We study how groups of small rovers drive over sand and stones, and we wear them out. We need a six-wheeled rocker-bogie rover with a camera, driven from a phone over Wi-Fi, that we can build and repair ourselves.

1. Volume: 50 a year.
2. Standing level, it fits a storage bay 210 mm long, 210 mm wide and 150 mm high.
3. Ready to run, it weighs 400 g.
4. All six wheels stay on the ground with any one of them on a 25 mm stone. With one front wheel up there, the body pitches no more than 8°. There is 50 mm clear under the body.
5. It drives at 0.2 m/s on the flat, climbs a 15° ramp and turns on the spot.
6. It runs for an hour at 5 W from a 7.4 V two-cell lithium pack, which comes out for our balance charger. One outside switch cuts all power.
7. It carries our camera controller: 5 V, 2 W, 68 x 28 mm, two rows of 20 pins at 2.54 mm pitch, rows 25.4 mm apart. The camera looks along the board, toward its USB end. The middle of the picture should meet the ground 100 to 400 mm ahead of the front wheels. The USB sockets stay reachable.
8. Dry sand of 0.2 mm and coarser stays out of the drive gears. There is no water. The van reaches 50 °C.
9. Students handle it: the body takes a 10 N push down on any edge.
10. A wheel or motor is changed with hand tools and a soldering iron, with the suspension left together.
11. Bought parts and material cost under €110 a rover.
12. Our workshop prints plastic parts, solders and does bench work. It can't print rubbery materials, and one technician builds each rover.

---

**Six wheels on uneven ground**

The 25 mm stone sets the suspension, and the middle wheel is the hard case. I put the front axle 59 mm ahead of the rocker pivot and the bogie pivot 50 mm behind it. The bogie's axles lie 30 mm to either side of its own pivot, and all axles are 42 mm below the pivots. With the middle wheel on the stone, the bogie tilts asin(25/60) = 24.6°. Its pivot rises, which turns the rocker the other way by almost 5°, so the joint needs about 29°.

The bogie must not flip either. Its pivot stands over an axle at atan(30/42) = 35.5° of tilt. I stop the middle wheel at 36° up and 30° down against the rocker. Against level ground that is about 31° and 35.2°, so it drops back. The second margin is less than half a degree, which 0.1 mm on the 12 mm lug uses up. A stone needs only 20° down, so that stop must come sooner.

Wheel size follows from speed. At 85 rpm a 40 mm wheel gives 0.18 m/s, which is too slow. A 52 mm wheel gives 0.23 m/s and puts the rocker pivots 68 mm above the ground.

The body has to take the mean pitch of the two rockers. A bevel-gear differential would need a shaft on the rocker axis, straight through the place of the battery. I use a bar across the top of the tub instead. It turns on an upright pivot, and a 30 mm link joins each end to a horn on a rocker. The horn's pin is 29.5 mm above the axis, so 20° of rocker moves it 10.1 mm and swings the 54.5 mm half-bar by 11°. The second motion in each link is small, so a 3.3 mm bore on an M3 screw replaces a ball joint.

A 10 N push on the tub's front edge gives 10 x 45 = 450 N·mm, or 450/2/29.5 = 7.6 N in each link. The bar then sees 7.6 x 54.5 = 415 N·mm at its pivot bore, where 25 mm³ of section modulus is left: 17 MPa. Solid printed PETG takes about 45 MPa along its layers.

**Pivots that stay tight and still swing**

A screw used as the axle clamps the arm as soon as it is drawn tight. So each rocker and bogie swings on a brass tube, 4 mm across with a 0.45 mm wall. The screw is drawn tight on the tube, into a lock nut, and the tube's length leaves 0.2 mm of play at each face of the arm. Ball bearings would cost more and gain little at these loads. With the push on a side edge, one side carries about 10 N at the wheels, 36 mm out from the tub's wall. That bends the tube with 360 N·mm, which is 360/4.0 = 90 MPa. Hard-drawn brass yields near 400 MPa, but the screw's preload adds 1 MPa for every 5 N, so its torque has to be set. The tub's seat is 5.8 mm deep, so the 3 mm wall gets a boss behind it.

**Turning without steering**

Four steering servos at about 9 g each would take 36 g of the 400 g, plus brackets. I fix the wheels and drive the two sides at different speeds. The price is sideways scrub.

Each wheel has a brushed 150:1 N20 gear motor, good for 0.03 N·m running and 0.12 N·m stalled. A front wheel carries about 1.0 N standing level, so at a grip of 0.8 it slips at 0.8 x 1.0 x 26 = 21 N·mm. The motor can therefore spin any evenly loaded wheel. The ramp asks for only 4.4 x sin 15° x 26/6 = 5 N·mm a wheel.

Separate wheel bearings would cost money and mass, so the wheel sits on the gearbox's own bushings. That asks for a short overhang: the motor reaches into the cup of the rim, and the tyre's middle lies 7.4 mm from the faceplate.

The motor slides into the leg's foot from outside. Behind the gearbox the pocket closes round a centred can to 0.15 mm or less, and a printed cap covers the rest of the gears. One screw holds the cap. A motor that sits to one side opens a wider gap along one flat, so a disc of 3 mm silicone foam, which stands the soldering, goes over the tabs first. The cap's screw squeezes it to 2.2 mm between the can and the pocket's end.

**Pieces and processes**

At 50 a year, the stiff plastic pieces are printed. PLA softens near 60 °C and would creep round the pressed tubes in a hot van, so I take PETG. The rockers and bogies are printed flat, which runs the layers along the arms, and pivot bores and seats are reamed. The bogie is symmetrical, so one piece serves both sides.

The tyres can't be printed here. They are TPU, 300 a year, from a small hand-loaded mould: a hollow shell with a 2.4 mm tread and twelve ribs, stretched over the rim.

**Power, boards and leads**

A pack of 850 mAh holds 7.4 x 0.85 = 6.3 Wh. It stands on edge along the right wall under a strap, with a pull tab, an XT30 socket and a balance plug. Two bought step-down modules give 6 V to the motors and 5 V to the controller, so a stall doesn't drag the controller's supply down. A dual bridge drives three motors a side and limits each side to 1 A.

A level controller would look at the horizon. Its carrier board is tilted 25°, which puts the lens about 127 mm up and the middle of the picture 127/tan 25° = 270 mm ahead of it, or 200 mm ahead of the front tyres. The USB sockets face forward over the tub's front wall.

Motor leads are spliced at the tub's rim. They hang in a loop that pays out with the swing, then run down channels inside the legs. A cable tie at each exit keeps a pull off the motor's tabs.

**Building it**

Each side is built on the bench with its motors, then hung on the tub. The step-down modules, differential, switch and boards follow, then the wheels, and the battery last. A wheel is pushed on until its bore meets the shaft's tip, and a set screw is tightened through a hole in the tread. For a motor change the wheel and cap come off, the tie is cut and two leads are unsoldered.

**Check against the brief**

- Size: met, 191 x 188 x 134 mm.
- Mass: missed. I estimate 444 g: body group 164, rockers 56, bogies 62, wheels 156, differential 6. The rim discs, tyres and tub walls must shed the 44 g; how thin each can go has to be worked out, and thinner tyres wear out sooner.
- 25 mm stone: met, with 29° needed of 36°. Body pitch: met; the rocker turns 12.7° and the body half of that, 6.4°. Clearance: met under the floor, 59 mm, and under the battery strap, 58 mm; missed for 10 mm in from each side, where the middle motors' leads loop at about axle height. Both feet of each bogie need a groove across their backs for these leads, since the middle foot on one side is the rear foot on the other; its depth has to be worked out and may push the wheels outward.
- Speed: 0.23 m/s on a full 6 V. The rail sinks to 5.4 V at the end of a charge, which leaves 0.208 m/s before load and before the motors' fuses take their share of the voltage. That 4% is too little, so a faster gear ratio has to be chosen and tested.
- Ramp: torque is ample, grip is to be tested. The bogie's leading wheel lifts when the pull passes 30/68 = 0.44 of the bogie's load; the ramp asks for about 0.33. A wider bogie would help but lengthens the base that scrubs in a turn.
- Turning on the spot: to be tested on rough ground.
- One hour at 5 W: 6.3 Wh covers it on paper, to be tested on aged packs. Removable pack: met, held by a strap and the XT30. Single switch: met, in the plus lead ahead of both modules.
- Controller fit: met, its socket rows are 10 x 2.54 = 25.4 mm apart. View: met, 200 mm in a range of 100 to 400 mm. USB: met, 14 mm above the tub's wall.
- Sand: to be tested. The gaps round the can are 0.15 mm at most with the motor centred, but one flat can open to about 0.27 mm if it sits to one side, and 0.2 mm sand could pass there. The foam disc behind each can closes the way in: it is cut at least 0.35 mm over the pocket all round, and the motor can sit only 0.12 mm off centre. It leaves at most 3 - 2.2 = 0.8 mm of each tab for the solder, and less where it swells into the tabs' slot; the solder's hold is to be tested. The suspension pivots are open to sand, and need seals if they wear or bind in tests.
- 50 °C: PETG softens near 80 °C; its creep round the pressed tubes and the hot glue at the switch and carrier are to be tested. The pack's maker has yet to be asked whether it may lie in the van.
- 10 N push: met on paper for the bar, 17 of 45 MPa; the tubes wait for their screws' torque, and layer bonding is to be tested.
- Service: met for a wheel, with a 1.5 mm key and a pin. A motor change is to be tried, since the iron works in a 2.6 mm slot; if it melts the foot, the slot must grow.
- Cost: not costed; parts and material have to be priced against the €110 before release. Brushed motors without encoders, no wheel bearings, tube pivots and skid turning serve it.

One more trade-off: a single stalled motor draws 0.36 A, below the 1 A limit, so nothing senses it and the driver must let go. Its 6 x 0.36 = 2.2 W could soften the foot and burn a hand, so each motor needs a resettable fuse that trips on a stall even at 5.4 V but carries a hard turn at 50 °C, its rating to be tested. The model that follows has none of these fuses, lighter pieces, lead grooves, faster gears or the earlier bogie stop yet, and all five hold up its release.

design.py (build123d, millimetres) builds the pieces and their assembly, and ends with product, the parts list, where each made piece names the folder of its shop programs. Its other words: bodies: what moves as one, the first standing still; joins: how the copies of a body hold; joints: a tree, each at 0 in the pose drawn; holds_by: the pair that keeps a setting, or hand, or load; stops: copies that meet at the end of a range; loops: pins that close a linkage; rolls: how it runs on the floor; cables: drawn only; order: each copy with the way it comes from, and how far; show: about six seconds of the product at work; along: threaded on before the wire is fixed; in_place: wound, tied or threaded where it sits; yearly: how many are made in a year; spec: the ratings, loads, sizes and flows of such a product; drives: what moves each axis. Part 1 of 2:

FILE: design.py
"""Small six-wheeled rocker-bogie rover: printed tub and suspension, six N20 gear motors, Wi-Fi camera controller."""
import math

from build123d import *

# Body frame: origin midway on the rocker axis, x toward the bogie end (the rear), z up; the left side is -y.

LEFT, RIGHT = -1, 1
UP = (Align.CENTER, Align.CENTER, Align.MIN)
DOWN = (Align.CENTER, Align.CENTER, Align.MAX)
FLIP = Rot(180, 0, 0)
LEAD_IN, BORE_LEAD_IN = 0.3, 0.5
EDGE_R, EDGE_BREAK = 0.8, 0.5  # blend on a printed piece's upper edges, and chamfer on those that lie on the bed

ROCK = 14  # left rocker against the body, front up
BOGIE_TURN = {LEFT: -12, RIGHT: 0}  # each bogie against its rocker
ROCK_RANGE = 20  # either way from level
BOGIE_DIP, BOGIE_RISE = 30, 36  # middle wheel down and up
RIM_TURN = (228, 197, 168)

# Fasteners
M3, M3_PILOT, M3_CLEAR = 3, 2.5, 3.4
NUT_AF, NUT_H = 5.5, 4  # ISO 10511 M3
NUT_PLAY, NUT_PRESS = 0.2, 0.04  # loose in a slot, tight in an open pocket
WASHER_BORE, WASHER_D, WASHER_T = 4.3, 9, 0.8
TAPPING, TAPPING_PILOT, TAPPING_CLEAR, TAPPING_HEAD_D, TAPPING_HEAD_H = 2.2, 1.9, 2.5, 4.2, 1.8

# Pivots: a brass sleeve is pressed into the piece that carries it, down to the nut. The screw is drawn tight on the sleeve, metal to metal, and the other piece swings on it
PIVOT_D, PIVOT_WALL, PIVOT_SEAT, PIVOT_BORE = 4, 0.45, 3.97, 4.1  # seat and bore are reamed
PIVOT_L, PIVOT_SCREW_L, BAR_PIVOT_L, BAR_SCREW_L = 17, 22, 9, 14
END_PLAY = 0.2  # what the sleeve's length leaves at each face of the piece that swings

# Body tub
BODY_L, BODY_W, BODY_BOTTOM, BODY_TOP = 90, 90, -9, 21
WALL = 3
FLOOR = 1.6
FLOOR_TOP = BODY_BOTTOM + FLOOR
BRIDGE_X, BRIDGE_W, BRIDGE_TOP, BRIDGE_T = 30, 10, 27, 3
BRIDGE_PAD_D, BRIDGE_PAD_T = 7, 0.4  # the bar rides on this pad
PIVOT_BOSS_W, NUT_BACK = 11, 1.2  # the wall behind a nut keeps it in its slot
TIP_ROOM, TIP_COVER = 0.5, 0.8  # a rocker's screw ends in a blind hole, walled off from the battery
STOP_W, STOP_OUT, STOP_TOP = 16, 5, 13  # wedge above each rocker, behind its horn
SWITCH_PAD, SWITCH_LEDGE = 2, 4
SWITCH_WAY, SWITCH_WAY_AT = 6, (-10, 1)  # hole for the switch leads, y and z

# Rocker
GAP = WASHER_T + END_PLAY
BEAM = 10  # square section
ROCKER_Y = BODY_W / 2 + GAP  # its inner face
BOGIE_X, TAIL_X, FRONT_X, AXLE_DROP = 50, 70, -59, 42
LEG_W, KNEE_X, KNEE_INNER_X, SHIN_Z, KNEE_R, CROOK_R, TAIL_R = 13, -50, -45, -15.5, 5, 2, 4.5
HORN_H, HORN_BASE, HORN_TIP, HORN_T, EYE_D, EYE_BORE = 29.5, 24, 4, 4, 8, 3.1
HEEL_L = 12  # under the tail; the bogie's lug lands on it as the middle wheel dips
PIVOT_SUNK = PIVOT_L - GAP - BEAM - END_PLAY  # of a sleeve, in the tub's wall or in the rocker
TIP_HOLE = PIVOT_SCREW_L - PIVOT_L + TIP_ROOM
PIVOT_BOSS_T = PIVOT_SUNK + TIP_HOLE + TIP_COVER - WALL
WIRE_WAY, WIRE_BEND = 3.6, 4  # channel for the motor's leads
FUNNEL_L, FUNNEL_W, FUNNEL_DEEP, FUNNEL_TAPER = 8.5, 4.6, 3, 1  # its oval mouth
WIRE_EXIT = 11  # above the axle, on the leg's inner face
ROCKER_WAY = [(-42, 7.3), (FRONT_X, SHIN_Z), (FRONT_X, WIRE_EXIT - AXLE_DROP)]

# Bogie
BOGIE_Y = ROCKER_Y + BEAM + GAP  # its inner face
BOGIE_HALF, BOGIE_SLOPE, BOGIE_ARM, BOGIE_KNEE_R, BOGIE_APEX_R, BOGIE_FUNNEL_X = 30, 35, 9, 4, 2, 7.8
LUG_HALF, LUG_T, LUG_IN = 12, 3.5, 4  # stop lug that reaches under the rocker
SLOPE = math.tan(math.radians(BOGIE_SLOPE))
BOGIE_WAY = [(4.5, 6), (7, -7 * SLOPE), (BOGIE_HALF, -BOGIE_HALF * SLOPE), (BOGIE_HALF, WIRE_EXIT - AXLE_DROP)]

# N20 gear motor
MOTOR_W, MOTOR_H, GEARBOX_L, CAN_L, BEARING_D = 12, 10, 9, 15, 5
TAB_L, TAB_W, TAB_T, TAB_APART = 3, 1.8, 0.4, 8
MOTOR_L = 26  # at most, from its faceplate to the end of its rear bearing
SHAFT_D, SHAFT_FLAT, SHAFT_L, MOTOR_BOSS_D, MOTOR_BOSS_H, MOTOR_HOLES = 3, 2.5, 9.3, 4, 0.8, 9
FLAT_Y = SHAFT_FLAT - SHAFT_D / 2
MOTOR_SCREW, MOTOR_SCREW_L, MOTOR_SCREW_HEAD, MOTOR_SCREW_CLEAR, MOTOR_SCREW_SINK, MOTOR_BOSS_CLEAR = 1.6, 3, 3, 1.8, 3.6, 4.2

# Motor seat at each leg's foot, and its cap
SEAT_W, SEAT_H, SEAT_PLAY, SEAT_BACK, SEAT_SLOT = 15.6, 13.6, 0.3, 1.4, 2.6
CAN_PLAY = 0.2  # a push fit round the motor's can
MOUTH_Y = BOGIE_Y + BEAM
SEAT_L = MOUTH_Y - ROCKER_Y
KEEL_D, KEEL_DROP, KEEL_L = 6.6, 9, 10.6  # boss for the cap's screw
CAP_FRONT, MOTOR_ROOM = 1.6, 0.2  # room: behind the longest motor
CAP_SCREW_L, CAP_SINK_D, CAP_SINK = 13, 4.6, 3.2  # all three heads lie below the cap's face, clear of the wheel
MOTOR_FACE = MOTOR_L + MOTOR_ROOM + SEAT_BACK - SEAT_L  # beyond the seat's mouth
CAP_L = MOTOR_FACE + CAP_FRONT
SEAL_T = MOTOR_L + MOTOR_ROOM - GEARBOX_L - CAN_L  # 3 mm foam, squeezed between the can and the pocket's end

# Wheel
WHEEL_GAP, WHEEL_W = 1, 26
RIM_D, RIM_WALL, DISC_T = 35, 1.3, 7
HUB_D, HUB_GAP, HUB_FILLET = 9.8, 0.7, 2  # gap: from the cap's face
HUB_PLAY = 0.1  # an upright printed hole comes out 0.1 to 0.2 small, so the shaft is a snug push
HUB_START = CAP_L - WHEEL_GAP + HUB_GAP
HUB_STOP = MOTOR_FACE - WHEEL_GAP + SHAFT_L  # the bore bottoms on the shaft's tip, which sets the wheel's gap
HUB_WEB, KNOCK_OUT = 2, 1.6  # the web that stops it there, and its hole for a pin that pushes the shaft out
SET_Z, SET_L, SET_NUT_Y, SET_BOSS_Y, SET_BOSS_START = 11.5, 8, 6.6, 10.2, 8.2  # set screw on the shaft's flat, in a captive lock nut
KEY_HOLE = 3  # through the tread, for the set screw's key
NUB_W, NUB_H = 3, 1.8  # on the inner bead; it lies in a notch of the rim and keeps the key hole over the screw
WINDOWS, WINDOW_R0, WINDOW_R1, WINDOW_W0, WINDOW_W1 = 9, 7.8, 15.2, 2.6, 5.8
RIDGE_W, RIDGE_H = 2, 0.7  # a ridge behind each bead keeps the tyre on
TYRE_D, TYRE_EDGE, TYRE_STRETCH = 49, 0.8, 0.8
TREAD_T, SIDEWALL_T, HOLLOW_R = 2.4, 2.4, 2.5
RIBS, RIB_H, RIB_TIP, RIB_WAVE = 12, 1.5, 1.2, 1.2
RIB_FLANK = 33  # lets a quarter of the tread's mould draw off three ribs
WHEEL_R = TYRE_D / 2 + RIB_H
TRACK_Y = MOUTH_Y + WHEEL_GAP + WHEEL_W / 2

# Differential
LINK_Y = ROCKER_Y + BEAM - HORN_T / 2
BAR_HALF, BAR_W, BAR_T = LINK_Y + 0.5, 7, 4
BAR_END_BORE = 3.3  # wide enough for the link to tilt 4 degrees
BAR_Z = BRIDGE_TOP + BRIDGE_PAD_T + END_PLAY + BAR_T / 2
BAR_NUT_Z = BAR_Z + BAR_T / 2 + END_PLAY - BAR_PIVOT_L
LINK_L, LINK_SHANK, FORK_GAP, CHEEK, JAW_W, FORK_THROAT, FORK_BACK = BRIDGE_X, 4, 5.2, 3, 7, 5, 7.2

# Carrier perfboard: its own frame has x up the slope and y across, from the front left corner of its underside
PITCH, BOARD_T, PIN_HOLE = 2.54, 1.6, 1
CARRIER_L, CARRIER_W, CARRIER_TILT, CARRIER_AT = 70, 50, 25, (-40.6, -32, 20.4)
COLUMNS, ROWS, CORNER_HOLE, CORNER_IN = 24, 18, 2, 2.2
CARRIER_SCREWS = [(0, 14), (4, 14)]  # column and row: beside the controller, so that it is plugged in on the bench
RAIL_L, RAIL_H, RAIL_FOOT, NOSE = 4, 2, 14, 1
GUSSET_L, GUSSET_H, GUSSET_KNEE = 22, 6.5, (-29.5, 18.8)
GUSSETS = [(16, 29), (33.5, 42)]  # from and to across the board: under the controller's middle, and under the screws
PILOT_DEEP = 7.4
SOCKET_COLUMN, SOCKET_ROWS, SOCKET_PINS, SOCKET_H = 4, (1, 11), 20, 8.5
DRIVER_COLUMN, DRIVER_ROW, DRIVER_PINS, DRIVER_SOCKET_H = 8, 17, 6, 11
INLET_COLUMN, INLET_ROW = 13, 14  # middle pin of the 5 V inlet, which faces the rear from under the driver
PIN, PIN_OUT, PIN_TAIL = 0.64, 6, 3

# ESP32-S3 camera controller: its own frame lies on its underside, midway between the headers
CONTROLLER_X0, CONTROLLER_X1, CONTROLLER_W = -36, 27, 28
RADIO_X0, RADIO_X1, RADIO_W, RADIO_T, SHIELD_L, SHIELD_W, SHIELD_H = 6.5, 32, 18, 0.8, 17, 15.8, 2.4
USB_L, USB_W, USB_H, USB_Y = 7.4, 9, 3.2, 5.6
FLEX_X, FLEX_L, FLEX_W, FLEX_H = -1.5, 5, 17, 2
CAMERA_X, CAMERA_Z, CAMERA_W, CAMERA_T, LENS_D, LENS_L, RIBBON_T = 8.5, 10.5, 8.5, 2, 7, 3.6, 0.2

# Motor driver board: its own frame lies on its underside, at the middle of its header
DRIVER_X0, DRIVER_X1, DRIVER_Y0, DRIVER_Y1 = -14.5, 10, -12.7, 1.8
DRIVER_PLUGS = {2: (-9.2, -9.7, 180), 4: (4.8, -7.3, 0)}  # 6 V in and motors out, under the board: x, y and facing
CHIP_AT, CHIP_L, CHIP_W, CHIP_H, CHIP_SPAN, CHIP_PITCH = (-1.6, DRIVER_PLUGS[4][1]), 5, 4.4, 1.1, 6.4, 0.65  # HTSSOP-16

# JST connectors and leads
XH_PITCH, XH_L, XH_BACK, XH_MOUTH, XH_H, XH_MATED = 2.5, 9.9, 2.3, 9.2, 6.1, 12
PH_PITCH, PH_HOLE, PH_BACK, PH_MOUTH, PH_H, PH_MATED = 2, 0.75, 1.35, 6.25, 4.8, 8.2
PLUG_WALL, PLUG_DEEP, GRIP = 0.7, 5, 0.02  # grip: by which a socket is tight on its plug or pin
XT30_W, XT30_T, XT30_L, XT30_PINS = 10.2, 5.2, 10, 5
XT30_X, PAD_L, PAD_W, PAD_T = 4, 22, 12, 2  # the pair lies on a foam pad on top of the pack, where two fingers part it
WIRE_D, MAIN_D = 1.1, 1.6  # 26 and 20 AWG silicone wire
SLEEVE_D, SLEEVE_L = 3.6, 18
TIE_W, TIE_T, TIE_HEAD, TIE_OFF = 2.5, 1, 4, 0.3  # off: from the leg's inner face
SPLICE_AT = {"plus": (-8, 43, 24.1), "minus": (-27, 36.5, 22.5)}  # on the right; the left ones mirror them
FUSE_L, FUSE_AT = 14, [((-1, 35.8, 14.5), (1, 0, 0)), ((-7, -32, 21.5), (-9, 8, 4.5))]  # one end and the way of each

# LM2596 step-down modules
BUCK_L, BUCK_W, BUCK_Z, BUCK_HOLES, BUCK_PAD = 43, 21, 9.4, [(-15, 8), (15, -8)], (19.8, 8.7)
BUCK_AT = [(16.5, 6, 0), (-18, -5, 90)]  # 6 V for the motors, 5 V for the controller: x, y, turn
BUCK_HOLE, POST_D = 3, 6

# Battery, on edge along the right wall
BATTERY_L, BATTERY_T, BATTERY_H, BATTERY_AT = 56, 14, 29, (-13, 25.5)
GUARD_L, GUARD_STEP = 5, 1  # its protection board, under tape at the rear end
PULL_W, PULL_T, PULL_STUCK, PULL_FREE, PULL_X = 10, 0.4, 20, 14, -25  # tab by which the pack is lifted out
BALANCE_X = 20.5  # where its balance plug stands on the tub's floor
CRADLE_H, CRADLE_T, CRADLE_PLAY, STRAP_W, STRAP_T = 8, 1.6, 0.3, 10, 1

# Rocker switch 21 x 15
SWITCH_L, SWITCH_W, SWITCH_RIM, SWITCH_BODY_L, SWITCH_BODY_W, SWITCH_DEPTH = 21, 15, 2, 18.9, 12.7, 12.5
SWITCH_TILT, SWITCH_TAB_W, SWITCH_TAB_L, SWITCH_TABS = 10, 4.8, 7.5, (0, 7)
SWITCH_AT = (BODY_L / 2 + SWITCH_PAD + SWITCH_BODY_W / 2, -7, 22.1)


def grid(column, row):
    """A hole of the carrier's 2.54 mm grid."""
    return CARRIER_L / 2 + (column - (COLUMNS - 1) / 2) * PITCH, CARRIER_W / 2 + (row - (ROWS - 1) / 2) * PITCH


def in_row(count, pitch=PITCH):
    return [(n - (count - 1) / 2) * pitch for n in range(count)]


def outward(side):
    """Turns a piece so that its z points out of that side of the rover and its y up."""
    return Plane(origin=(0, 0, 0), x_dir=(-side, 0, 0), z_dir=(0, side, 0)).location


BAR_NUT = Pos(BRIDGE_X, 0, BAR_NUT_Z) * Rot(0, 0, 90)  # its slot opens toward the front
CARRIER = Pos(CARRIER_AT) * Rot(0, -CARRIER_TILT, 0)
BUCKS = [Pos(x, y, BUCK_Z) * Rot(0, 0, turn) for x, y, turn in BUCK_AT]
BUCK_PEG = BUCKS[0] * Pos(*BUCK_HOLES[1])  # under the bridge no driver reaches, so this post has a peg
BUCK_SCREWS = [BUCKS[0] * Pos(*BUCK_HOLES[0]), *(BUCKS[1] * Pos(*hole) for hole in BUCK_HOLES)]
CORNERS = [(x, y) for x in (CORNER_IN, CARRIER_L - CORNER_IN) for y in (CORNER_IN, CARRIER_W - CORNER_IN)]


# ---------------------------------------------------------------- printed and moulded pieces


def bore(d, deep):
    """A hole down from z = 0, with its lead-in."""
    with BuildPart() as hole:
        Cylinder(d / 2, deep, align=DOWN)
        Cone(d / 2, d / 2 + BORE_LEAD_IN, BORE_LEAD_IN, align=DOWN)
    return hole.part


def nut_slot(mouth):
    """Room for a nut that bears on z = 0 from below. It is pushed in from y = mouth, and the slot holds it by its flats."""
    wide, high = NUT_AF + NUT_PLAY, NUT_H + NUT_PLAY
    with BuildPart() as slot:
        with BuildSketch():
            RegularPolygon(wide / 2, 6, major_radius=False, rotation=30)
            Rectangle(wide, mouth, align=(Align.CENTER, Align.MIN))
            with Locations((0, mouth)):
                Trapezoid(wide + 2 * BORE_LEAD_IN, BORE_LEAD_IN, 45, rotation=180, align=(Align.CENTER, Align.MIN))
        extrude(amount=-high)
    return slot.part


def make_body():
    with BuildPart() as body:
        with Locations((0, 0, BODY_BOTTOM)):
            Box(BODY_L, BODY_W, BODY_TOP - BODY_BOTTOM, align=UP)
        chamfer(body.edges().filter_by(Axis.Z) + body.edges().group_by(Axis.Z)[0], EDGE_BREAK)
        with Locations((BRIDGE_X, 0, BODY_TOP)):  # bridge for the differential bar
            Box(BRIDGE_W, BODY_W, BRIDGE_TOP - BODY_TOP, align=UP)
        with Locations((0, 0, FLOOR_TOP)):
            Box(BODY_L - 2 * WALL, BODY_W - 2 * WALL, BRIDGE_TOP - BRIDGE_T - FLOOR_TOP, align=UP, mode=Mode.SUBTRACT)
        boss = BRIDGE_TOP - BAR_NUT_Z + NUT_H + NUT_PLAY + NUT_BACK
        with Locations((BRIDGE_X, 0, BRIDGE_TOP)):  # boss for the bar's sleeve and nut
            Cylinder(BRIDGE_PAD_D / 2, BRIDGE_PAD_T, align=UP)
            Box(BRIDGE_W, BRIDGE_W, boss, align=DOWN)
        with Locations((BRIDGE_X, 0, BRIDGE_TOP + BRIDGE_PAD_T)):
            add(bore(PIVOT_SEAT, BRIDGE_TOP + BRIDGE_PAD_T - BAR_NUT_Z), mode=Mode.SUBTRACT)
        with Locations(BAR_NUT):
            add(nut_slot(BRIDGE_W / 2), mode=Mode.SUBTRACT)
            Cylinder(M3_CLEAR / 2, NUT_H + NUT_PLAY + NUT_BACK, align=DOWN, mode=Mode.SUBTRACT)

        ridge, rise = BEAM / 2 / math.cos(math.radians(ROCK_RANGE)), STOP_W / 2 * math.tan(math.radians(ROCK_RANGE))
        for side in (LEFT, RIGHT):
            face = Plane(outward(side)).offset(BODY_W / 2)
            with BuildSketch(face):  # the rocker lands on either flank of this wedge
                Polygon((0, ridge), (STOP_W / 2, ridge + rise), (STOP_W / 4, STOP_TOP), (-STOP_W / 4, STOP_TOP), (-STOP_W / 2, ridge + rise), align=None)
            extrude(amount=STOP_OUT)
            with BuildSketch(face.offset(-WALL)):  # pivot boss; its nut drops in from above
                with Locations((0, FLOOR_TOP)):
                    Rectangle(PIVOT_BOSS_W, PIVOT_BOSS_W / 2 - FLOOR_TOP, align=(Align.CENTER, Align.MIN))
            extrude(amount=-PIVOT_BOSS_T)
            with Locations(face):
                add(bore(PIVOT_SEAT, PIVOT_SUNK), mode=Mode.SUBTRACT)
            with Locations(face.offset(-PIVOT_SUNK)):
                add(nut_slot(PIVOT_BOSS_W / 2), mode=Mode.SUBTRACT)
                Cylinder(M3_CLEAR / 2, TIP_HOLE, align=DOWN, mode=Mode.SUBTRACT)

        # a sloping rail on the front wall and two gussets that stand on the floor carry the perfboard
        front, foot = -BODY_L / 2 + WALL, CARRIER.position
        rail = (RAIL_L, RAIL_H, CARRIER_W / 2, CARRIER_W, [(front, RAIL_FOOT)])
        gussets = [(GUSSET_L, GUSSET_H, (y0 + y1) / 2, y1 - y0, [(front, FLOOR_TOP), (GUSSET_KNEE[0], FLOOR_TOP), GUSSET_KNEE]) for y0, y1 in GUSSETS]
        for reach, high, y, width, below in (rail, *gussets):
            tip = (CARRIER * Pos(reach, 0, 0)).position
            with BuildSketch(Plane.XZ.offset(-foot.Y - y)):
                Polygon((front, foot.Z), *below, (tip.X + NOSE, tip.Z - high), (tip.X + NOSE, tip.Z), (tip.X, tip.Z), (foot.X, foot.Z), align=None)
            extrude(amount=width / 2, both=True)
        with Locations(*[CARRIER * Pos(*grid(*at)) for at in CARRIER_SCREWS]):
            Cylinder(TAPPING_PILOT / 2, PILOT_DEEP, align=DOWN, mode=Mode.SUBTRACT)

        with Locations(BUCK_PEG, *BUCK_SCREWS):  # posts for the step-down modules
            Cylinder(POST_D / 2, BUCK_Z - FLOOR_TOP, align=DOWN)
        with Locations(*BUCK_SCREWS):
            Cylinder(TAPPING_PILOT / 2, PILOT_DEEP, align=DOWN, mode=Mode.SUBTRACT)
        with Locations(BUCK_PEG):
            Cylinder(BUCK_HOLE / 2 - 0.15, BOARD_T, align=UP)

        with BuildSketch(Plane.XY.offset(FLOOR_TOP)):  # battery cradle, open at the strap
            with Locations(BATTERY_AT):
                Rectangle(BATTERY_L + 2 * (CRADLE_PLAY + CRADLE_T), BATTERY_T + 2 * (CRADLE_PLAY + CRADLE_T))
                Rectangle(BATTERY_L + 2 * CRADLE_PLAY, BATTERY_T + 2 * CRADLE_PLAY, mode=Mode.SUBTRACT)
                Rectangle(BATTERY_L - 2 * CRADLE_H, BODY_W, mode=Mode.SUBTRACT)
        extrude(amount=CRADLE_H)
        with Locations((*BATTERY_AT, BODY_BOTTOM)):
            with GridLocations(0, BATTERY_T + 2 * STRAP_T, 1, 2):
                Box(STRAP_W + 1, 2 * STRAP_T, FLOOR, align=UP, mode=Mode.SUBTRACT)

        rear, seat = BODY_L / 2, SWITCH_AT[2] - SWITCH_DEPTH
        with BuildSketch(Plane.XZ.offset(-SWITCH_AT[1])):  # pad and ledge behind the switch
            out = SWITCH_PAD + SWITCH_LEDGE / 2
            Polygon((rear, BODY_TOP - WALL), (rear, seat - 1 - out), (rear + out, seat - 1), (rear + out, seat), (rear + SWITCH_PAD, seat), (rear + SWITCH_PAD, BODY_TOP - WALL), align=None)
        extrude(amount=SWITCH_BODY_L / 2, both=True)
        with BuildSketch(Plane.YZ.offset(rear)):
            with Locations(SWITCH_WAY_AT):
                Circle(SWITCH_WAY / 2)
        extrude(amount=-WALL, mode=Mode.SUBTRACT)
    return body.part


def seat_block():
    """The foot of a leg, with its mouth on z = 0 and the motor's axis on z."""
    with BuildPart() as seat:
        Box(SEAT_W, SEAT_H, SEAT_L, align=DOWN)
        with BuildSketch():  # keel for the cap's screw
            with Locations((0, -KEEL_DROP)):
                Circle(KEEL_D / 2)
                Rectangle(KEEL_D, KEEL_DROP - SEAT_H / 2, align=(Align.CENTER, Align.MIN))
        rise = KEEL_DROP + KEEL_D / 2 - SEAT_H / 2
        extrude(amount=-KEEL_L - rise)
        with BuildSketch(Plane.YZ):
            Polygon((-SEAT_H / 2, -KEEL_L - rise), (-SEAT_H / 2 - rise, -KEEL_L), (-SEAT_H / 2 - rise, -KEEL_L - rise), align=None)
        extrude(amount=KEEL_D, both=True, mode=Mode.SUBTRACT)
    return seat.part


def seat_room(way):
    """What is hollow in a foot: the pocket for the N20's 12 x 10 section, the slot for its tabs, open toward way, and the screw's pilot."""
    can, corner, gears = (MOTOR_W + CAN_PLAY) / 2, math.hypot(MOTOR_W, MOTOR_H) / 2 + SEAT_PLAY, MOTOR_FACE - GEARBOX_L - SEAT_PLAY
    with BuildPart() as room:
        with BuildSketch(Plane.XZ):  # behind the gearbox it closes round the can; the foam behind the can keeps sand from the slot out of the gap that is left
            Polygon((0, 0), (0, SEAT_BACK - SEAT_L), (can, SEAT_BACK - SEAT_L), (can, gears - corner + can), (corner, gears), (corner, 0), align=None)
        revolve(axis=Axis.Z)
        Box(MOTOR_W + SEAT_PLAY, MOTOR_H + SEAT_PLAY, SEAT_L, align=DOWN, mode=Mode.INTERSECT)
        with BuildSketch():
            Rectangle(MOTOR_W + SEAT_PLAY + 2 * LEAD_IN, MOTOR_H + SEAT_PLAY + 2 * LEAD_IN)
        extrude(amount=-LEAD_IN, taper=45)
        with Locations((way * (SEAT_W - MOTOR_W) / 2, 0, -SEAT_L)):
            Box(SEAT_W, SEAT_SLOT, SEAT_BACK, align=UP)
        with Locations((0, -KEEL_DROP)):
            Cylinder(TAPPING_PILOT / 2, KEEL_L - 1, align=DOWN)
    return room.part


def wire_way(points):
    """A channel down the middle of a leg that comes out of its inner face."""
    with BuildPart() as way:
        with BuildLine() as path:
            FilletPolyline(*[(x, y, BEAM / 2) for x, y in points], (*points[-1], -0.5), radius=WIRE_BEND)
        with BuildSketch(Plane(path.line @ 0, z_dir=path.line % 0)):
            Circle(WIRE_WAY / 2)
        sweep(path=path.line)
    return way.part


def funnel():
    """The oval mouth of a channel, down from z = 0."""
    with BuildPart() as mouth:
        for z, inset in ((0, 0), (-FUNNEL_DEEP, FUNNEL_TAPER)):
            with BuildSketch(Plane.XY.offset(z)):
                SlotOverall(FUNNEL_L - 3 * inset, FUNNEL_W - 2 * inset)
        loft()
    return mouth.part


def make_left_rocker():
    """Lies on its inner face, with the pivot on z."""
    top, foot = BEAM / 2, SEAT_H / 2 - AXLE_DROP
    outer, inner = FRONT_X - LEG_W / 2, FRONT_X + LEG_W / 2
    slant = math.radians(BOGIE_RISE - BOGIE_DIP)
    heel_x, drop = BOGIE_X - top * math.tan(slant / 2), HEEL_L * math.tan(slant)
    heel = [(heel_x, -top), (heel_x + HEEL_L, -top - drop), (heel_x + HEEL_L + drop, -top)]
    with BuildPart() as rocker:
        with BuildSketch() as beam:
            Polygon((outer, foot), (inner, foot), (inner, SHIN_Z), (KNEE_INNER_X, -top), *heel, (TAIL_X, -top), (TAIL_X, top), (KNEE_X, top), (outer, SHIN_Z), align=None)
            for radius, corners in ((TAIL_R, [(TAIL_X, top), (TAIL_X, -top)]), (KNEE_R, [(KNEE_X, top), (outer, SHIN_Z)]), (CROOK_R, [(KNEE_INNER_X, -top), (inner, SHIN_Z)])):
                fillet([beam.vertices().sort_by_distance((*corner, 0))[0] for corner in corners], radius)
        extrude(amount=BEAM)
        with BuildSketch(Plane.XY.offset(BEAM)):  # horn, flush with the outer face
            Polygon((-HORN_BASE / 2, top), (HORN_BASE / 2, top), (HORN_TIP / 2, HORN_H), (-HORN_TIP / 2, HORN_H), align=None)
            with Locations((0, HORN_H)):
                Circle(EYE_D / 2)
        extrude(amount=-HORN_T)
        fillet([edge for edge in rocker.faces().sort_by(Axis.Z)[-1].edges() if edge.center().Y > foot + 1], EDGE_R)
        chamfer([edge for edge in rocker.faces().sort_by(Axis.Z)[0].edges() if edge.center().Y > foot + 1], EDGE_BREAK)
        with Locations((FRONT_X, -AXLE_DROP, SEAT_L)):
            add(seat_block())
            add(seat_room(-1), mode=Mode.SUBTRACT)
        add(wire_way(ROCKER_WAY), mode=Mode.SUBTRACT)
        with Locations(Location((ROCKER_WAY[0][0], top, BEAM / 2), (-90, 0, 0))):
            add(funnel(), mode=Mode.SUBTRACT)
        with Locations(FLIP):
            add(bore(PIVOT_BORE, BEAM), mode=Mode.SUBTRACT)
        with Locations(Pos(0, HORN_H, BEAM - HORN_T) * FLIP):
            add(bore(EYE_BORE, HORN_T), mode=Mode.SUBTRACT)
        with Locations((BOGIE_X, 0, BEAM)):
            add(bore(PIVOT_SEAT, PIVOT_SUNK), mode=Mode.SUBTRACT)
        for lead_in, deep, taper in ((0, BEAM - PIVOT_SUNK, 0), (BORE_LEAD_IN, BORE_LEAD_IN, 45)):  # the bogie's nut is pressed in
            with BuildSketch():
                with Locations((BOGIE_X, 0)):
                    RegularPolygon((NUT_AF - NUT_PRESS) / 2 + lead_in, 6, major_radius=False)
            extrude(amount=deep, taper=taper, mode=Mode.SUBTRACT)
    return rocker.part


def make_right_rocker():
    with BuildPart() as rocker:
        add(mirror(make_left_rocker(), about=Plane.XY, mode=Mode.PRIVATE))
    return rocker.part


def make_bogie():
    apex, foot = BOGIE_ARM / 2 / math.cos(math.radians(BOGIE_SLOPE)), SEAT_H / 2 - AXLE_DROP
    outer, inner = BOGIE_HALF + BOGIE_ARM / 2, BOGIE_HALF - BOGIE_ARM / 2
    ridge, fall = -BEAM / 2 / math.cos(math.radians(BOGIE_RISE)), LUG_HALF * math.tan(math.radians(BOGIE_RISE))
    with BuildPart() as bogie:
        with BuildSketch() as arms:
            Polygon((0, apex), (0, -apex), (inner, -apex - inner * SLOPE), (inner, foot), (outer, foot), (outer, apex - outer * SLOPE), align=None)
            fillet(arms.vertices().sort_by_distance((outer, apex - outer * SLOPE, 0))[0], BOGIE_KNEE_R)
            mirror(about=Plane.YZ)
            fillet([arms.vertices().sort_by_distance((0, y, 0))[0] for y in (apex, -apex)], BOGIE_APEX_R)
        extrude(amount=BEAM)
        chamfer([edge for edge in bogie.faces().sort_by(Axis.Z)[-1].edges() if edge.center().Y > foot + 1], EDGE_BREAK)
        with BuildSketch() as lug:  # the rocker's underside lands on its front flank, and the heel on its rear one
            Polygon((0, ridge), (-LUG_HALF, ridge - fall), (-LUG_HALF, ridge - fall - LUG_T), (0, ridge - LUG_T), (LUG_HALF, ridge - fall - LUG_T), (LUG_HALF, ridge - fall), align=None)
        extrude(amount=-GAP - LUG_IN)
        for lift in (0, LUG_T / 2):  # its root runs into the arms at 45 degrees
            extrude(Pos(0, lift) * lug.sketch, amount=(LUG_T + 2) * math.sqrt(2), dir=(0, 1, 1))
        for way in (-1, 1):
            with Locations((way * BOGIE_HALF, -AXLE_DROP, BEAM)):
                add(seat_block())
                add(seat_room(way), mode=Mode.SUBTRACT)
            add(wire_way([(way * x, y) for x, y in BOGIE_WAY]), mode=Mode.SUBTRACT)
            with Locations(Pos(way * BOGIE_FUNNEL_X, apex - BOGIE_FUNNEL_X * SLOPE, BEAM / 2) * Rot(0, 0, -way * BOGIE_SLOPE) * Rot(-90, 0, 0)):
                add(funnel(), mode=Mode.SUBTRACT)
        with Locations(FLIP):
            add(bore(PIVOT_BORE, BEAM), mode=Mode.SUBTRACT)
    return bogie.part


def make_motor_cap():
    """Carries the gearbox by its two M1.6 threads and covers its open gears."""
    with BuildPart() as cap:
        with BuildSketch():
            Rectangle(SEAT_W, SEAT_H)
            with Locations((0, -KEEL_DROP)):
                Circle(KEEL_D / 2)
                Rectangle(KEEL_D, KEEL_DROP, align=(Align.CENTER, Align.MIN))
        extrude(amount=CAP_L)
        Box(MOTOR_W + SEAT_PLAY, MOTOR_H + SEAT_PLAY, MOTOR_FACE, align=UP, mode=Mode.SUBTRACT)
        with BuildSketch():
            Rectangle(MOTOR_W + SEAT_PLAY + 2 * LEAD_IN, MOTOR_H + SEAT_PLAY + 2 * LEAD_IN)
        extrude(amount=LEAD_IN, taper=45, mode=Mode.SUBTRACT)
        with BuildSketch():
            Circle(MOTOR_BOSS_CLEAR / 2)
            with GridLocations(MOTOR_HOLES, 0, 2, 1):
                Circle(MOTOR_SCREW_CLEAR / 2)
            with Locations((0, -KEEL_DROP)):
                Circle(TAPPING_CLEAR / 2)
        extrude(amount=CAP_L, mode=Mode.SUBTRACT)
        with Locations((0, -KEEL_DROP, CAP_L)):
            Cylinder(CAP_SINK_D / 2, CAP_SINK, align=DOWN, mode=Mode.SUBTRACT)
        with Locations(*[(x, 0, CAP_L) for x in in_row(2, MOTOR_HOLES)]):
            Cone(MOTOR_SCREW_CLEAR / 2, MOTOR_SCREW_SINK / 2, (MOTOR_SCREW_SINK - MOTOR_SCREW_CLEAR) / 2, align=DOWN, mode=Mode.SUBTRACT)
    return cap.part


def make_rim():
    """A cup, open toward the leg at z = 0."""
    r, disc = RIM_D / 2, WHEEL_W - DISC_T
    ridges = [corner for z in (SIDEWALL_T, WHEEL_W - SIDEWALL_T - RIDGE_W) for corner in ((r, z), (r + RIDGE_H, z + RIDGE_W / 2), (r, z + RIDGE_W))]
    with BuildPart() as rim:
        with BuildSketch(Plane.XZ):
            Polygon((0, HUB_START), (HUB_D / 2, HUB_START), (HUB_D / 2, disc - HUB_FILLET), (HUB_D / 2 + HUB_FILLET, disc), (r - RIM_WALL, disc), (r - RIM_WALL, 0), (r - LEAD_IN, 0), (r, LEAD_IN),
                    *ridges, (r, WHEEL_W - LEAD_IN), (r - LEAD_IN, WHEEL_W), (0, WHEEL_W), align=None)
        revolve(axis=Axis.Z)
        with BuildSketch(mode=Mode.PRIVATE) as window:
            Polygon((WINDOW_R0, -WINDOW_W0 / 2), (WINDOW_R1, -WINDOW_W1 / 2), (WINDOW_R1, WINDOW_W1 / 2), (WINDOW_R0, WINDOW_W0 / 2), align=None)
            fillet(window.vertices().group_by(Axis.X)[-1], 1)
            fillet(window.vertices().group_by(Axis.X)[0], 1.4)
        with BuildSketch(Plane.XY.offset(WHEEL_W)):
            with PolarLocations(0, WINDOWS, 90 + 180 / WINDOWS):  # a spoke lies over the set screw
                add(window.sketch)
        extrude(amount=-DISC_T, mode=Mode.SUBTRACT)
        with Locations((0, 0, SET_BOSS_START)):  # boss for the set screw's nut
            Box(HUB_D, SET_BOSS_Y, disc - SET_BOSS_START, align=(Align.CENTER, Align.MIN, Align.MIN))
        with Locations(Plane(origin=(0, SET_NUT_Y, SET_Z), x_dir=(1, 0, 0), z_dir=(0, 1, 0))):  # the nut drops in from the leg's side
            add(nut_slot(SET_Z - SET_BOSS_START), mode=Mode.SUBTRACT)
        with Locations((0, SET_NUT_Y, SET_BOSS_START)):
            Box(HUB_D, NUT_H + NUT_PLAY, HUB_START, align=(Align.CENTER, Align.MAX, Align.MAX), mode=Mode.SUBTRACT)
        with BuildSketch(Plane.XZ):  # screw and key go in through the barrel
            with Locations((0, SET_Z)):
                Circle(M3_CLEAR / 2)
        extrude(amount=-r, mode=Mode.SUBTRACT)
        with Locations((0, r, 0)):  # notch for the tyre's nub
            Box(NUB_W + NUT_PLAY, 4 * RIM_WALL, NUB_H, align=UP, mode=Mode.SUBTRACT)
        with BuildSketch(mode=Mode.PRIVATE) as section:  # the N20's 3 mm D shaft
            Circle((SHAFT_D + HUB_PLAY) / 2)
            with Locations((0, FLAT_Y + HUB_PLAY / 2)):
                Rectangle(SHAFT_D, SHAFT_D, align=(Align.CENTER, Align.MIN), mode=Mode.SUBTRACT)
        for start, end in ((HUB_START, HUB_STOP), (HUB_STOP + HUB_WEB, WHEEL_W)):
            with BuildSketch(Plane.XY.offset(start)):
                add(section.sketch)
            extrude(amount=end - start, mode=Mode.SUBTRACT)
        Cylinder(KNOCK_OUT / 2, WHEEL_W, align=UP, mode=Mode.SUBTRACT)
        with Locations((0, 0, HUB_START)):
            Cone(SHAFT_D / 2 + LEAD_IN, FLAT_Y, SHAFT_D / 2 + LEAD_IN - FLAT_Y, align=UP, mode=Mode.SUBTRACT)
    return rim.part


def key_hole():
    """Through one of the tread's ribs, on +y."""
    with BuildPart() as hole:
        with BuildSketch(Plane.XZ.offset(-RIM_D / 2)):
            with Locations((0, SET_Z)):
                Circle(KEY_HOLE / 2)
        extrude(amount=-WHEEL_R + RIM_D / 2 - 1)
    return hole.part


def make_tyre():
    bead, r = (RIM_D - TYRE_STRETCH) / 2, TYRE_D / 2
    foot = RIB_TIP / 2 + (RIB_H + 1) * math.tan(math.radians(RIB_FLANK))
    with BuildPart(mode=Mode.PRIVATE) as rib:  # one wave across the tread
        for n in range(9):
            turn = -math.degrees(RIB_WAVE / r) * math.sin(n * math.pi / 4)
            with BuildSketch(Plane(Location((0, 0, n * WHEEL_W / 8), (0, 0, turn)))):
                Polygon((r - 1, -foot), (WHEEL_R, -RIB_TIP / 2), (WHEEL_R, RIB_TIP / 2), (r - 1, foot), align=None)
        loft()
    with BuildPart() as tyre:
        with BuildSketch(Plane.XZ) as section:
            with Locations((bead, 0)):
                Rectangle(r - bead, WHEEL_W, align=Align.MIN)
            chamfer(section.vertices().group_by(Axis.X)[-1], TYRE_EDGE)
            with Locations((bead, WHEEL_W / 2)):
                RectangleRounded(2 * (r - TREAD_T - bead), WHEEL_W - 2 * SIDEWALL_T, HOLLOW_R, mode=Mode.SUBTRACT)
            chamfer(section.vertices().group_by(Axis.X)[0].sort_by(Axis.Y)[1::2], BORE_LEAD_IN)  # each bead's leading edge
        revolve(axis=Axis.Z)
        with PolarLocations(0, RIBS):
            add(rib.part)
        with Locations((0, RIM_D / 2, 0)):
            Box(NUB_W, 2 * RIM_WALL, NUB_H, align=UP)
        add(key_hole(), mode=Mode.SUBTRACT)
    return tyre.part


def make_pivot_sleeve(length=PIVOT_L):
    """Hard-drawn brass tube, 4 x 0.45, down from the screw's head.."""
    with BuildPart() as sleeve:
        Cylinder(PIVOT_D / 2, length, align=DOWN)
        Cylinder(PIVOT_D / 2 - PIVOT_WALL, length, align=DOWN, mode=Mode.SUBTRACT)
    return sleeve.part


def make_bar_sleeve():
    return make_pivot_sleeve(BAR_PIVOT_L)


def make_differential_bar():
    with BuildPart() as bar:
        with BuildSketch():
            SlotCenterToCenter(2 * BAR_HALF, BAR_W, rotation=90)
        extrude(amount=BAR_T / 2, both=True)
        chamfer(bar.edges().filter_by(Plane.XY), LEAD_IN)
        with Locations(*[(0, y, BAR_T / 2) for y in (-BAR_HALF, BAR_HALF)]):
            add(bore(BAR_END_BORE, BAR_T), mode=Mode.SUBTRACT)
        with Locations(Pos(0, 0, -BAR_T / 2) * FLIP):
            add(bore(PIVOT_BORE, BAR_T), mode=Mode.SUBTRACT)
    return bar.part


def make_link():
    """Two forks at right angles: the horn's pin on y at the origin, the bar's pin on z at the far end."""
    with BuildPart() as link:
        Box(LINK_L, LINK_SHANK, LINK_SHANK, align=(Align.MIN, Align.CENTER, Align.CENTER))
        with BuildSketch(Plane.XZ):
            Circle(EYE_D / 2)
            Rectangle(FORK_BACK, LINK_SHANK, align=(Align.MIN, Align.CENTER))
        extrude(amount=FORK_GAP / 2 + CHEEK, both=True)
        Box(2 * FORK_THROAT, FORK_GAP, EYE_D, mode=Mode.SUBTRACT)
        with BuildSketch():
            with Locations((LINK_L, 0)):
                Circle(JAW_W / 2)
                Rectangle(FORK_BACK, JAW_W, align=(Align.MAX, Align.CENTER))
        extrude(amount=FORK_GAP / 2 + CHEEK, both=True)
        with Locations((LINK_L, 0, 0)):
            Box(2 * FORK_THROAT, JAW_W, FORK_GAP, mode=Mode.SUBTRACT)
        cheeks = link.edges().filter_by(GeomType.CIRCLE).filter_by(lambda edge: abs(edge.arc_center.Y) + abs(edge.arc_center.Z) < FORK_GAP / 2 + 1)
        chamfer(cheeks, BORE_LEAD_IN)  # the mouths of both forks
        with Locations(*[pin * Pos(0, 0, FORK_GAP / 2 + CHEEK) for pin in (Rot(90, 0, 0), Rot(-90, 0, 0), Pos(LINK_L, 0, 0))]):
            add(bore(M3_PILOT, FORK_GAP + 2 * CHEEK), mode=Mode.SUBTRACT)  # the screws form their threads in both cheeks and both jaws
    return link.part


# ---------------------------------------------------------------- circuit boards


def carrier_holes():
    """The grid's places that have a plated hole: all but those under the two screw heads."""
    return [(c, r) for c in range(COLUMNS) for r in range(ROWS) if all(max(abs(c - sc), abs(r - sr)) > 1 for sc, sr in CARRIER_SCREWS)]


def make_carrier_board():
    with BuildPart() as board:
        Box(CARRIER_L, CARRIER_W, BOARD_T, align=Align.MIN)
        with Locations(*[grid(*at) for at in carrier_holes()]):
            Cylinder(PIN_HOLE / 2, BOARD_T, align=UP, mode=Mode.SUBTRACT)
        with Locations(*CORNERS):
            Cylinder(CORNER_HOLE / 2, BOARD_T, align=UP, mode=Mode.SUBTRACT)
        with Locations(*[grid(*at) for at in CARRIER_SCREWS]):
            Cylinder(TAPPING_CLEAR / 2, BOARD_T, align=UP, mode=Mode.SUBTRACT)
    return board.part


def make_driver_board():
    with BuildPart() as board:
        with Locations((DRIVER_X0, DRIVER_Y0)):
            Box(DRIVER_X1 - DRIVER_X0, DRIVER_Y1 - DRIVER_Y0, BOARD_T, align=Align.MIN)
        with Locations(*[(x, 0) for x in in_row(DRIVER_PINS)]):
            Cylinder(PIN_HOLE / 2, BOARD_T, align=UP, mode=Mode.SUBTRACT)
        with Locations(*[(x, y + step) for poles, (x, y, _) in DRIVER_PLUGS.items() for step in in_row(poles, PH_PITCH)]):
            Cylinder(PH_HOLE / 2, BOARD_T, align=UP, mode=Mode.SUBTRACT)
    return board.part


# ---------------------------------------------------------------- bought pieces


def make_gear_motor():
    """N20 with an open spur gearbox: its front on z = 0, the shaft toward +z.."""
    end = -GEARBOX_L - CAN_L
    with BuildPart() as motor:
        for z, thick in ((0, 1.5), (-4.7, 0.6), (1 - GEARBOX_L, 1)):  # three brass plates
            with Locations((0, 0, z)):
                Box(MOTOR_W, MOTOR_H, thick, align=DOWN)
        with Locations((MOTOR_W / 2 - 1.1, 1.1 - MOTOR_H / 2), (1.1 - MOTOR_W / 2, MOTOR_H / 2 - 1.1)):
            Cylinder(1, GEARBOX_L, align=DOWN)  # posts
        with Locations((-1.8, -1.8, 1 - GEARBOX_L), (2.6, 1.8, 1 - GEARBOX_L)):
            Cylinder(2.4, 2.4, align=UP)
        Cylinder(MOTOR_BOSS_D / 2, MOTOR_BOSS_H, align=UP)
        Cylinder(SHAFT_D / 2 + 0.03, 4, mode=Mode.SUBTRACT)
        with GridLocations(MOTOR_HOLES, 0, 2, 1):
            Cylinder(MOTOR_SCREW / 2, 4, mode=Mode.SUBTRACT)
        with BuildSketch(Plane.XY.offset(-GEARBOX_L)):
            Circle(MOTOR_W / 2)
            Rectangle(MOTOR_W, MOTOR_H, mode=Mode.INTERSECT)
        extrude(amount=-CAN_L)
        with Locations((0, 0, end)):
            Cylinder(BEARING_D / 2, 1, align=DOWN)  # rear bearing
            with GridLocations(TAB_APART, 0, 2, 1):
                Box(TAB_T, TAB_W, TAB_L, align=DOWN)
    return motor.part


def make_motor_seal():
    """Foam disc as squeezed, down from the can's end; it keeps sand from the tabs' slot out of the gaps round the can."""
    with BuildPart() as seal:
        with BuildSketch():
            Circle((MOTOR_W + CAN_PLAY + GRIP) / 2)
            Rectangle(2 * MOTOR_W, MOTOR_H + SEAT_PLAY + GRIP, mode=Mode.INTERSECT)
            Circle((BEARING_D - GRIP) / 2, mode=Mode.SUBTRACT)
            with GridLocations(TAB_APART, 0, 2, 1):
                Rectangle(TAB_T - GRIP, TAB_W - GRIP, mode=Mode.SUBTRACT)
        extrude(amount=-SEAL_T)
    return seal.part


def make_motor_shaft():
    with BuildPart() as shaft:
        with Locations((0, 0, -4.5)):
            Cylinder(SHAFT_D / 2, SHAFT_L + 4.5, align=UP)
        with Locations((0, FLAT_Y, MOTOR_BOSS_H + 0.2)):
            Box(SHAFT_D, SHAFT_D, SHAFT_L, align=(Align.CENTER, Align.MIN, Align.MIN), mode=Mode.SUBTRACT)
        with BuildSketch(Plane.XY.offset(-4.5)):  # last gear
            Circle(3.3)
            with PolarLocations(3.5, 22):
                Rectangle(0.9, 0.5)
        extrude(amount=2.8)
    return shaft.part


def make_cap_screw(length):
    """ISO 4762 M3."""
    with BuildPart() as screw:
        Cylinder(2.75, 3, align=UP)
        Cylinder(M3 / 2, length, align=DOWN)
        chamfer([screw.edges().sort_by(Axis.Z)[n] for n in (0, -1)], 0.3)
        with BuildSketch(Plane.XY.offset(3)):
            RegularPolygon(1.25, 6, major_radius=False)
        extrude(amount=-1.6, mode=Mode.SUBTRACT)
    return screw.part


def make_set_screw():
    """ISO 4026 M3."""
    with BuildPart() as screw:
        Cylinder(M3 / 2, SET_L, align=DOWN)
        chamfer(screw.edges().sort_by(Axis.Z)[0], 0.35)
        with BuildSketch():
            RegularPolygon(0.75, 6, major_radius=False)
        extrude(amount=-2, mode=Mode.SUBTRACT)
    return screw.part


def make_tapping_screw(length):
    """Pan head, 2.2 mm."""
    with BuildPart() as screw:
        Cylinder(TAPPING_HEAD_D / 2, TAPPING_HEAD_H, align=UP)
        fillet(screw.edges().sort_by(Axis.Z)[-1], TAPPING_HEAD_H / 2)
        Cylinder(TAPPING / 2, length - 0.8 * TAPPING, align=DOWN)
        with Locations((0, 0, -length)):
            Cone(0.2, TAPPING / 2, 0.8 * TAPPING, align=UP)
        with BuildSketch(Plane.XY.offset(TAPPING_HEAD_H)):
            Rectangle(TAPPING_HEAD_D / 2, TAPPING_HEAD_D / 8)
            Rectangle(TAPPING_HEAD_D / 8, TAPPING_HEAD_D / 2)
        extrude(amount=-TAPPING_HEAD_H / 2, mode=Mode.SUBTRACT)
    return screw.part


def make_motor_screw():
    """ISO 7046 M1.6, with the top of its countersunk head on z = 0."""
    r, land = MOTOR_SCREW_HEAD / 2, (MOTOR_SCREW_SINK - MOTOR_SCREW_HEAD) / 2
    with BuildPart() as screw:
        with BuildSketch(Plane.XZ):
            Polygon((0, 0), (0, -MOTOR_SCREW_L), (MOTOR_SCREW / 2, -MOTOR_SCREW_L), (MOTOR_SCREW / 2, MOTOR_SCREW / 2 - r - land), (r, -land), (r, 0), align=None)
        revolve(axis=Axis.Z)
        with BuildSketch():
            Rectangle(r, r / 4)
            Rectangle(r / 4, r)
        extrude(amount=-2 * land, mode=Mode.SUBTRACT)
    return screw.part


def make_lock_nut():
    """ISO 10511 M3."""
    with BuildPart() as nut:
        with BuildSketch():
            RegularPolygon(NUT_AF / 2, 6, major_radius=False)
        extrude(amount=2.4)
        Cylinder(2.6, NUT_H, align=UP)
        fillet(nut.edges().sort_by(Axis.Z)[-1], 0.4)
        Cylinder(M3 / 2, NUT_H, align=UP, mode=Mode.SUBTRACT)
    return nut.part


def make_washer():
    with BuildPart() as washer:
        Cylinder(WASHER_D / 2, WASHER_T, align=UP)
        Cylinder(WASHER_BORE / 2, WASHER_T, align=UP, mode=Mode.SUBTRACT)
    return washer.part


def make_socket_strip(pins, high):
    """Female header, 2.54 mm pitch, along x."""
    with BuildPart() as strip:
        Box(pins * PITCH, 2.5, high, align=UP)
        with Locations(*[(x, 0, high) for x in in_row(pins)]):
            Box(PIN - GRIP, PIN - GRIP, PIN_OUT + 0.5, align=DOWN, mode=Mode.SUBTRACT)
        with Locations(*[(x, 0) for x in in_row(pins)]):
            Box(0.6, 0.25, PIN_TAIL, align=DOWN)
    return strip.part


def make_header_bar(pins):
    """The plastic bar of a pin header that hangs under its board."""
    with BuildPart() as bar:
        with BuildSketch():
            Rectangle(pins * PITCH, PITCH)
            with Locations(*[(x, y) for x in in_row(pins - 1) for y in (-PITCH / 2, PITCH / 2)]):
                Rectangle(PITCH / 4, PITCH / 4, rotation=45, mode=Mode.SUBTRACT)
            with GridLocations(PITCH, 0, pins, 1):
                Rectangle(PIN, PIN, mode=Mode.SUBTRACT)
        extrude(amount=-PITCH)
    return bar.part

def make_header_pins(pins):
    with BuildPart() as row:
        with Locations(*[(x, 0, PIN_TAIL) for x in in_row(pins)]):
            Box(PIN, PIN, PIN_TAIL + PITCH + PIN_OUT, align=DOWN)
    return row.part


HEADER_Y = (SOCKET_ROWS[1] - SOCKET_ROWS[0]) * PITCH / 2


def make_controller_board():
    """The ESP32-S3 board with its radio module, aerial, USB bridge and regulator."""
    with BuildPart() as board:
        with Locations(((CONTROLLER_X0 + CONTROLLER_X1) / 2, 0)):
            Box(CONTROLLER_X1 - CONTROLLER_X0, CONTROLLER_W, BOARD_T, align=UP)
        fillet(board.edges().filter_by(Axis.Z), 1.5)
        with Locations(*[(x, y) for x in in_row(SOCKET_PINS) for y in (-HEADER_Y, HEADER_Y)]):
            Cylinder(PIN_HOLE / 2, BOARD_T, align=UP, mode=Mode.SUBTRACT)
        with Locations(((RADIO_X0 + RADIO_X1) / 2, 0, BOARD_T)):
            Box(RADIO_X1 - RADIO_X0, RADIO_W, RADIO_T, align=UP)
        for x, y, size in ((-21.4, 0, (4, 9, 1)), (-16.5, 4, (3, 6, 1.4)), (-12, 4, (2, 1.3, 0.8)), (-9, 0, (1.3, 2, 0.8)), (-7, 4, (1.3, 2, 0.8)), (-17, -6, (1.3, 2, 0.8))):
            with Locations((x, y, BOARD_T)):
                Box(*size, align=UP)
    return board.part


def make_controller_shields():
    """Its metal: two USB-C sockets, two push buttons and the radio's can."""
    with BuildPart() as metal:
        with BuildSketch(Plane.YZ.offset(CONTROLLER_X0)):
            with Locations((-USB_Y, BOARD_T + USB_H / 2), (USB_Y, BOARD_T + USB_H / 2)):
                SlotOverall(USB_W, USB_H)
        extrude(amount=USB_L)
        with BuildSketch(Plane.YZ.offset(CONTROLLER_X0)):
            with Locations((-USB_Y, BOARD_T + USB_H / 2), (USB_Y, BOARD_T + USB_H / 2)):
                SlotOverall(USB_W - 0.6, USB_H - 0.6)
                Rectangle(6.7, 0.7, mode=Mode.SUBTRACT)
        extrude(amount=USB_L - 1, mode=Mode.SUBTRACT)
        with Locations(*[(CONTROLLER_X0 + USB_L - 1.6, y + step, BOARD_T + USB_H) for y in (-USB_Y, USB_Y) for step in in_row(2, 3.6)]):  # lances in each shell
            Box(0.7, 1.2, 0.3, align=DOWN, mode=Mode.SUBTRACT)
        with Locations((-22, -8.5, BOARD_T), (-22, 8.5, BOARD_T)):
            Box(4, 3, 1.4, align=UP)
            Cylinder(0.9, 2, align=UP)
        with BuildSketch(Plane.XY.offset(BOARD_T + RADIO_T)):
            with Locations((RADIO_X0 + 1, -SHIELD_W / 2)):
                Rectangle(SHIELD_L, SHIELD_W, align=Align.MIN)
            with Locations((RADIO_X0 + 1 + SHIELD_L, -SHIELD_W / 2)):  # corner left open for the aerial socket
                Rectangle(3, 5.5, align=(Align.MAX, Align.MIN), mode=Mode.SUBTRACT)
        extrude(amount=SHIELD_H)
        with Locations((RADIO_X0 + SHIELD_L - 0.3, 2.5 - SHIELD_W / 2, BOARD_T + RADIO_T)):
            Cylinder(1, 1.2, align=UP)
        with Locations(*[(RADIO_X0 + 1 + SHIELD_L / 2 + x, side * (RADIO_W + 0.8) / 2, BOARD_T) for side in (LEFT, RIGHT) for x in in_row(14, PITCH / 2)]):
            Box(0.8, 0.8, RADIO_T, align=UP)  # solder on the radio's edge pads
    return metal.part


def make_camera_socket():
    with BuildPart() as socket:
        with Locations((FLEX_X, 0, BOARD_T)):
            Box(FLEX_L, FLEX_W, FLEX_H, align=UP)
        with Locations((FLEX_X + FLEX_L / 4, 0, BOARD_T + FLEX_H / 2)):
            Box(FLEX_L / 2, 12.5, RIBBON_T, mode=Mode.SUBTRACT)
    return socket.part


def make_controller_lamp():
    with BuildPart() as lamp:
        with Locations((-12.7, -4.6, BOARD_T)):
            Box(2, 2, 0.9, align=UP)
    return lamp.part


def make_camera():
    """OV2640 module; it looks toward the front."""
    with BuildPart() as camera:
        face = Plane.YZ.offset(CAMERA_X)
        with BuildSketch(face):
            with Locations((0, CAMERA_Z)):
                Rectangle(CAMERA_W, CAMERA_W)
        extrude(amount=-CAMERA_T)
        for d, length in ((LENS_D + 1, CAMERA_T + LENS_L / 2), (LENS_D, CAMERA_T + LENS_L)):
            with BuildSketch(face):
                with Locations((0, CAMERA_Z)):
                    Circle(d / 2)
            extrude(amount=-length)
        with BuildSketch(face.offset(-CAMERA_T - LENS_L)):
            with Locations((0, CAMERA_Z)):
                Circle(2)
        extrude(amount=0.6, taper=45, mode=Mode.SUBTRACT)
    return camera.part


def make_camera_ribbon():
    level, back = BOARD_T + FLEX_H / 2, CAMERA_X + RIBBON_T / 2
    with BuildPart() as ribbon:
        with BuildSketch(Plane.XZ):
            with BuildLine():
                FilletPolyline((FLEX_X + RIBBON_T, level), (FLEX_X + FLEX_L, level), (back - 2, CAMERA_Z - CAMERA_W / 2 - 0.9), (back, CAMERA_Z - CAMERA_W / 2 - 0.5), (back, CAMERA_Z + CAMERA_W / 2), radius=0.5)
                offset(amount=RIBBON_T / 2, kind=Kind.INTERSECTION)
            make_face()
        extrude(amount=3, both=True)
    return ribbon.part


def make_driver_chip():
    with BuildPart() as chip:
        Box(CHIP_W, CHIP_L, CHIP_H, align=UP)
        with GridLocations(0, CHIP_PITCH, 1, 8):
            Box(CHIP_SPAN, 0.25, CHIP_H / 3, align=UP)
    return chip.part


def make_step_down_board():
    """LM2596 module with its blue trimmer; the input is at +x."""
    with BuildPart() as board:
        Box(BUCK_L, BUCK_W, BOARD_T, align=UP)
        with Locations(*BUCK_HOLES):
            Cylinder(BUCK_HOLE / 2, BOARD_T, align=UP, mode=Mode.SUBTRACT)
        with GridLocations(2 * BUCK_PAD[0], 2 * BUCK_PAD[1], 2, 2):
            Cylinder(0.7, BOARD_T, align=UP, mode=Mode.SUBTRACT)
        with Locations((-6.2, -6.7, BOARD_T)):
            Box(9.5, 4.8, 10, align=UP)
    return board.part


def make_step_down_parts():
    """Its coil and its regulator chip."""
    with BuildPart() as parts:
        with BuildSketch(Plane.XY.offset(BOARD_T)):
            with Locations((-4, 3.5)):
                RectangleRounded(12, 12, 2)
        extrude(amount=7)
        with Locations((7.3, -4.5, BOARD_T)):
            Box(9.5, 9, 4.4, align=UP)
        with Locations(*[(7.3 + x, 2, BOARD_T) for x in in_row(5, 1.7)]):
            Box(0.8, 4, 1, align=UP)
    return parts.part


def make_step_down_cans():
    """Its two capacitors and the trimmer's screw."""
    with BuildPart() as cans:
        with Locations((-15.7, 1, BOARD_T), (16.5, 2.5, BOARD_T)):
            Cylinder(3.3, 10, align=UP)
        fillet(cans.edges().group_by(Axis.Z)[-1], 0.5)
        with Locations((-2.8, -6.7, BOARD_T + 10)):
            Cylinder(1.1, 1.5, align=UP)
    return cans.part


def make_step_down_lamp():
    with BuildPart() as lamp:
        with Locations((-15.5, -8, BOARD_T)):
            Box(2, 1.3, 0.9, align=UP)
    return lamp.part


def jst_socket(poles, pitch, wide, back, mouth, high):
    """Side entry toward +x, with its pins on y; the slot in its roof keys the plug."""
    with BuildPart() as socket:
        with Locations(((mouth - back) / 2, 0)):
            Box(mouth + back, wide, high, align=UP)
        with Locations((mouth - PLUG_DEEP / 2, 0, PLUG_WALL)):
            Box(PLUG_DEEP, wide - 2 * PLUG_WALL - GRIP, high - 2 * PLUG_WALL, align=UP, mode=Mode.SUBTRACT)
            Box(PLUG_DEEP, pitch, high, align=UP, mode=Mode.SUBTRACT)
        with GridLocations(0, pitch, 1, poles):
            Box(pitch / 4, pitch / 4, PIN_TAIL, align=DOWN)
    return socket.part


def jst_plug(pitch, wide, mouth, mated, high):
    """As it sits in its socket."""
    with BuildPart() as plug:
        with Locations((mouth - PLUG_DEEP / 2, 0, PLUG_WALL)):
            Box(PLUG_DEEP, wide - 2 * PLUG_WALL, high - 2 * PLUG_WALL, align=UP)
            Box(PLUG_DEEP, pitch - 0.2, high - PLUG_WALL, align=UP)
        with Locations(((mouth + mated) / 2, 0, PLUG_WALL)):
            Box(mated - mouth, wide, high - PLUG_WALL, align=UP)
    return plug.part


def make_xh_socket():
    """JST S3B-XH-A."""
    return jst_socket(3, XH_PITCH, XH_L, XH_BACK, XH_MOUTH, XH_H)


def make_xh_plug():
    """JST XHP-3."""
    return jst_plug(XH_PITCH, XH_L, XH_MOUTH, XH_MATED, XH_H)


def make_ph_socket(poles):
    """JST S2B-PH-K or S4B-PH-K."""
    return jst_socket(poles, PH_PITCH, (poles + 1) * PH_PITCH - 0.1, PH_BACK, PH_MOUTH, PH_H)


def make_ph_plug(poles):
    """JST PHR-2 or PHR-4."""
    return jst_plug(PH_PITCH, (poles + 1) * PH_PITCH - 0.1, PH_MOUTH, PH_MATED, PH_H)


def make_xt30(male):
    """One half of an XT30 pair, with its mating face on y = 0; the bevelled side keys it."""
    with BuildPart() as half:
        with BuildSketch(Plane.XZ) as outline:
            Rectangle(XT30_W, XT30_T)
            chamfer(outline.vertices().group_by(Axis.X)[-1], 1.5)
        extrude(amount=XT30_L if male else -XT30_L)
        with BuildSketch(Plane.XZ):
            with GridLocations(XT30_PINS, 0, 2, 1):
                Circle(1 if male else 1 - GRIP / 2)
        extrude(amount=-PLUG_DEEP, mode=Mode.ADD if male else Mode.SUBTRACT)
    return half.part


def make_sleeve(length):
    """A solder joint or a fuse in heat-shrink tube, along z from 0."""
    with BuildPart() as sleeve:
        Cylinder(SLEEVE_D / 2, length, align=UP)
        fillet(sleeve.edges().filter_by(GeomType.CIRCLE), 0.3)
    return sleeve.part


def make_cable_tie():
    """Grips a motor's two leads where they leave the leg. It is wider than the channel, so a pull stops here and spares the tabs.."""
    with BuildPart() as tie:
        with BuildSketch():
            SlotOverall(2 * (WIRE_D + TIE_T), WIRE_D + 2 * TIE_T)
            with Locations((WIRE_D + TIE_T / 2, 0)):
                Rectangle(TIE_HEAD, TIE_HEAD, align=(Align.MIN, Align.CENTER))
            SlotOverall(2 * WIRE_D, WIRE_D, mode=Mode.SUBTRACT)
        extrude(amount=-TIE_W)
    return tie.part
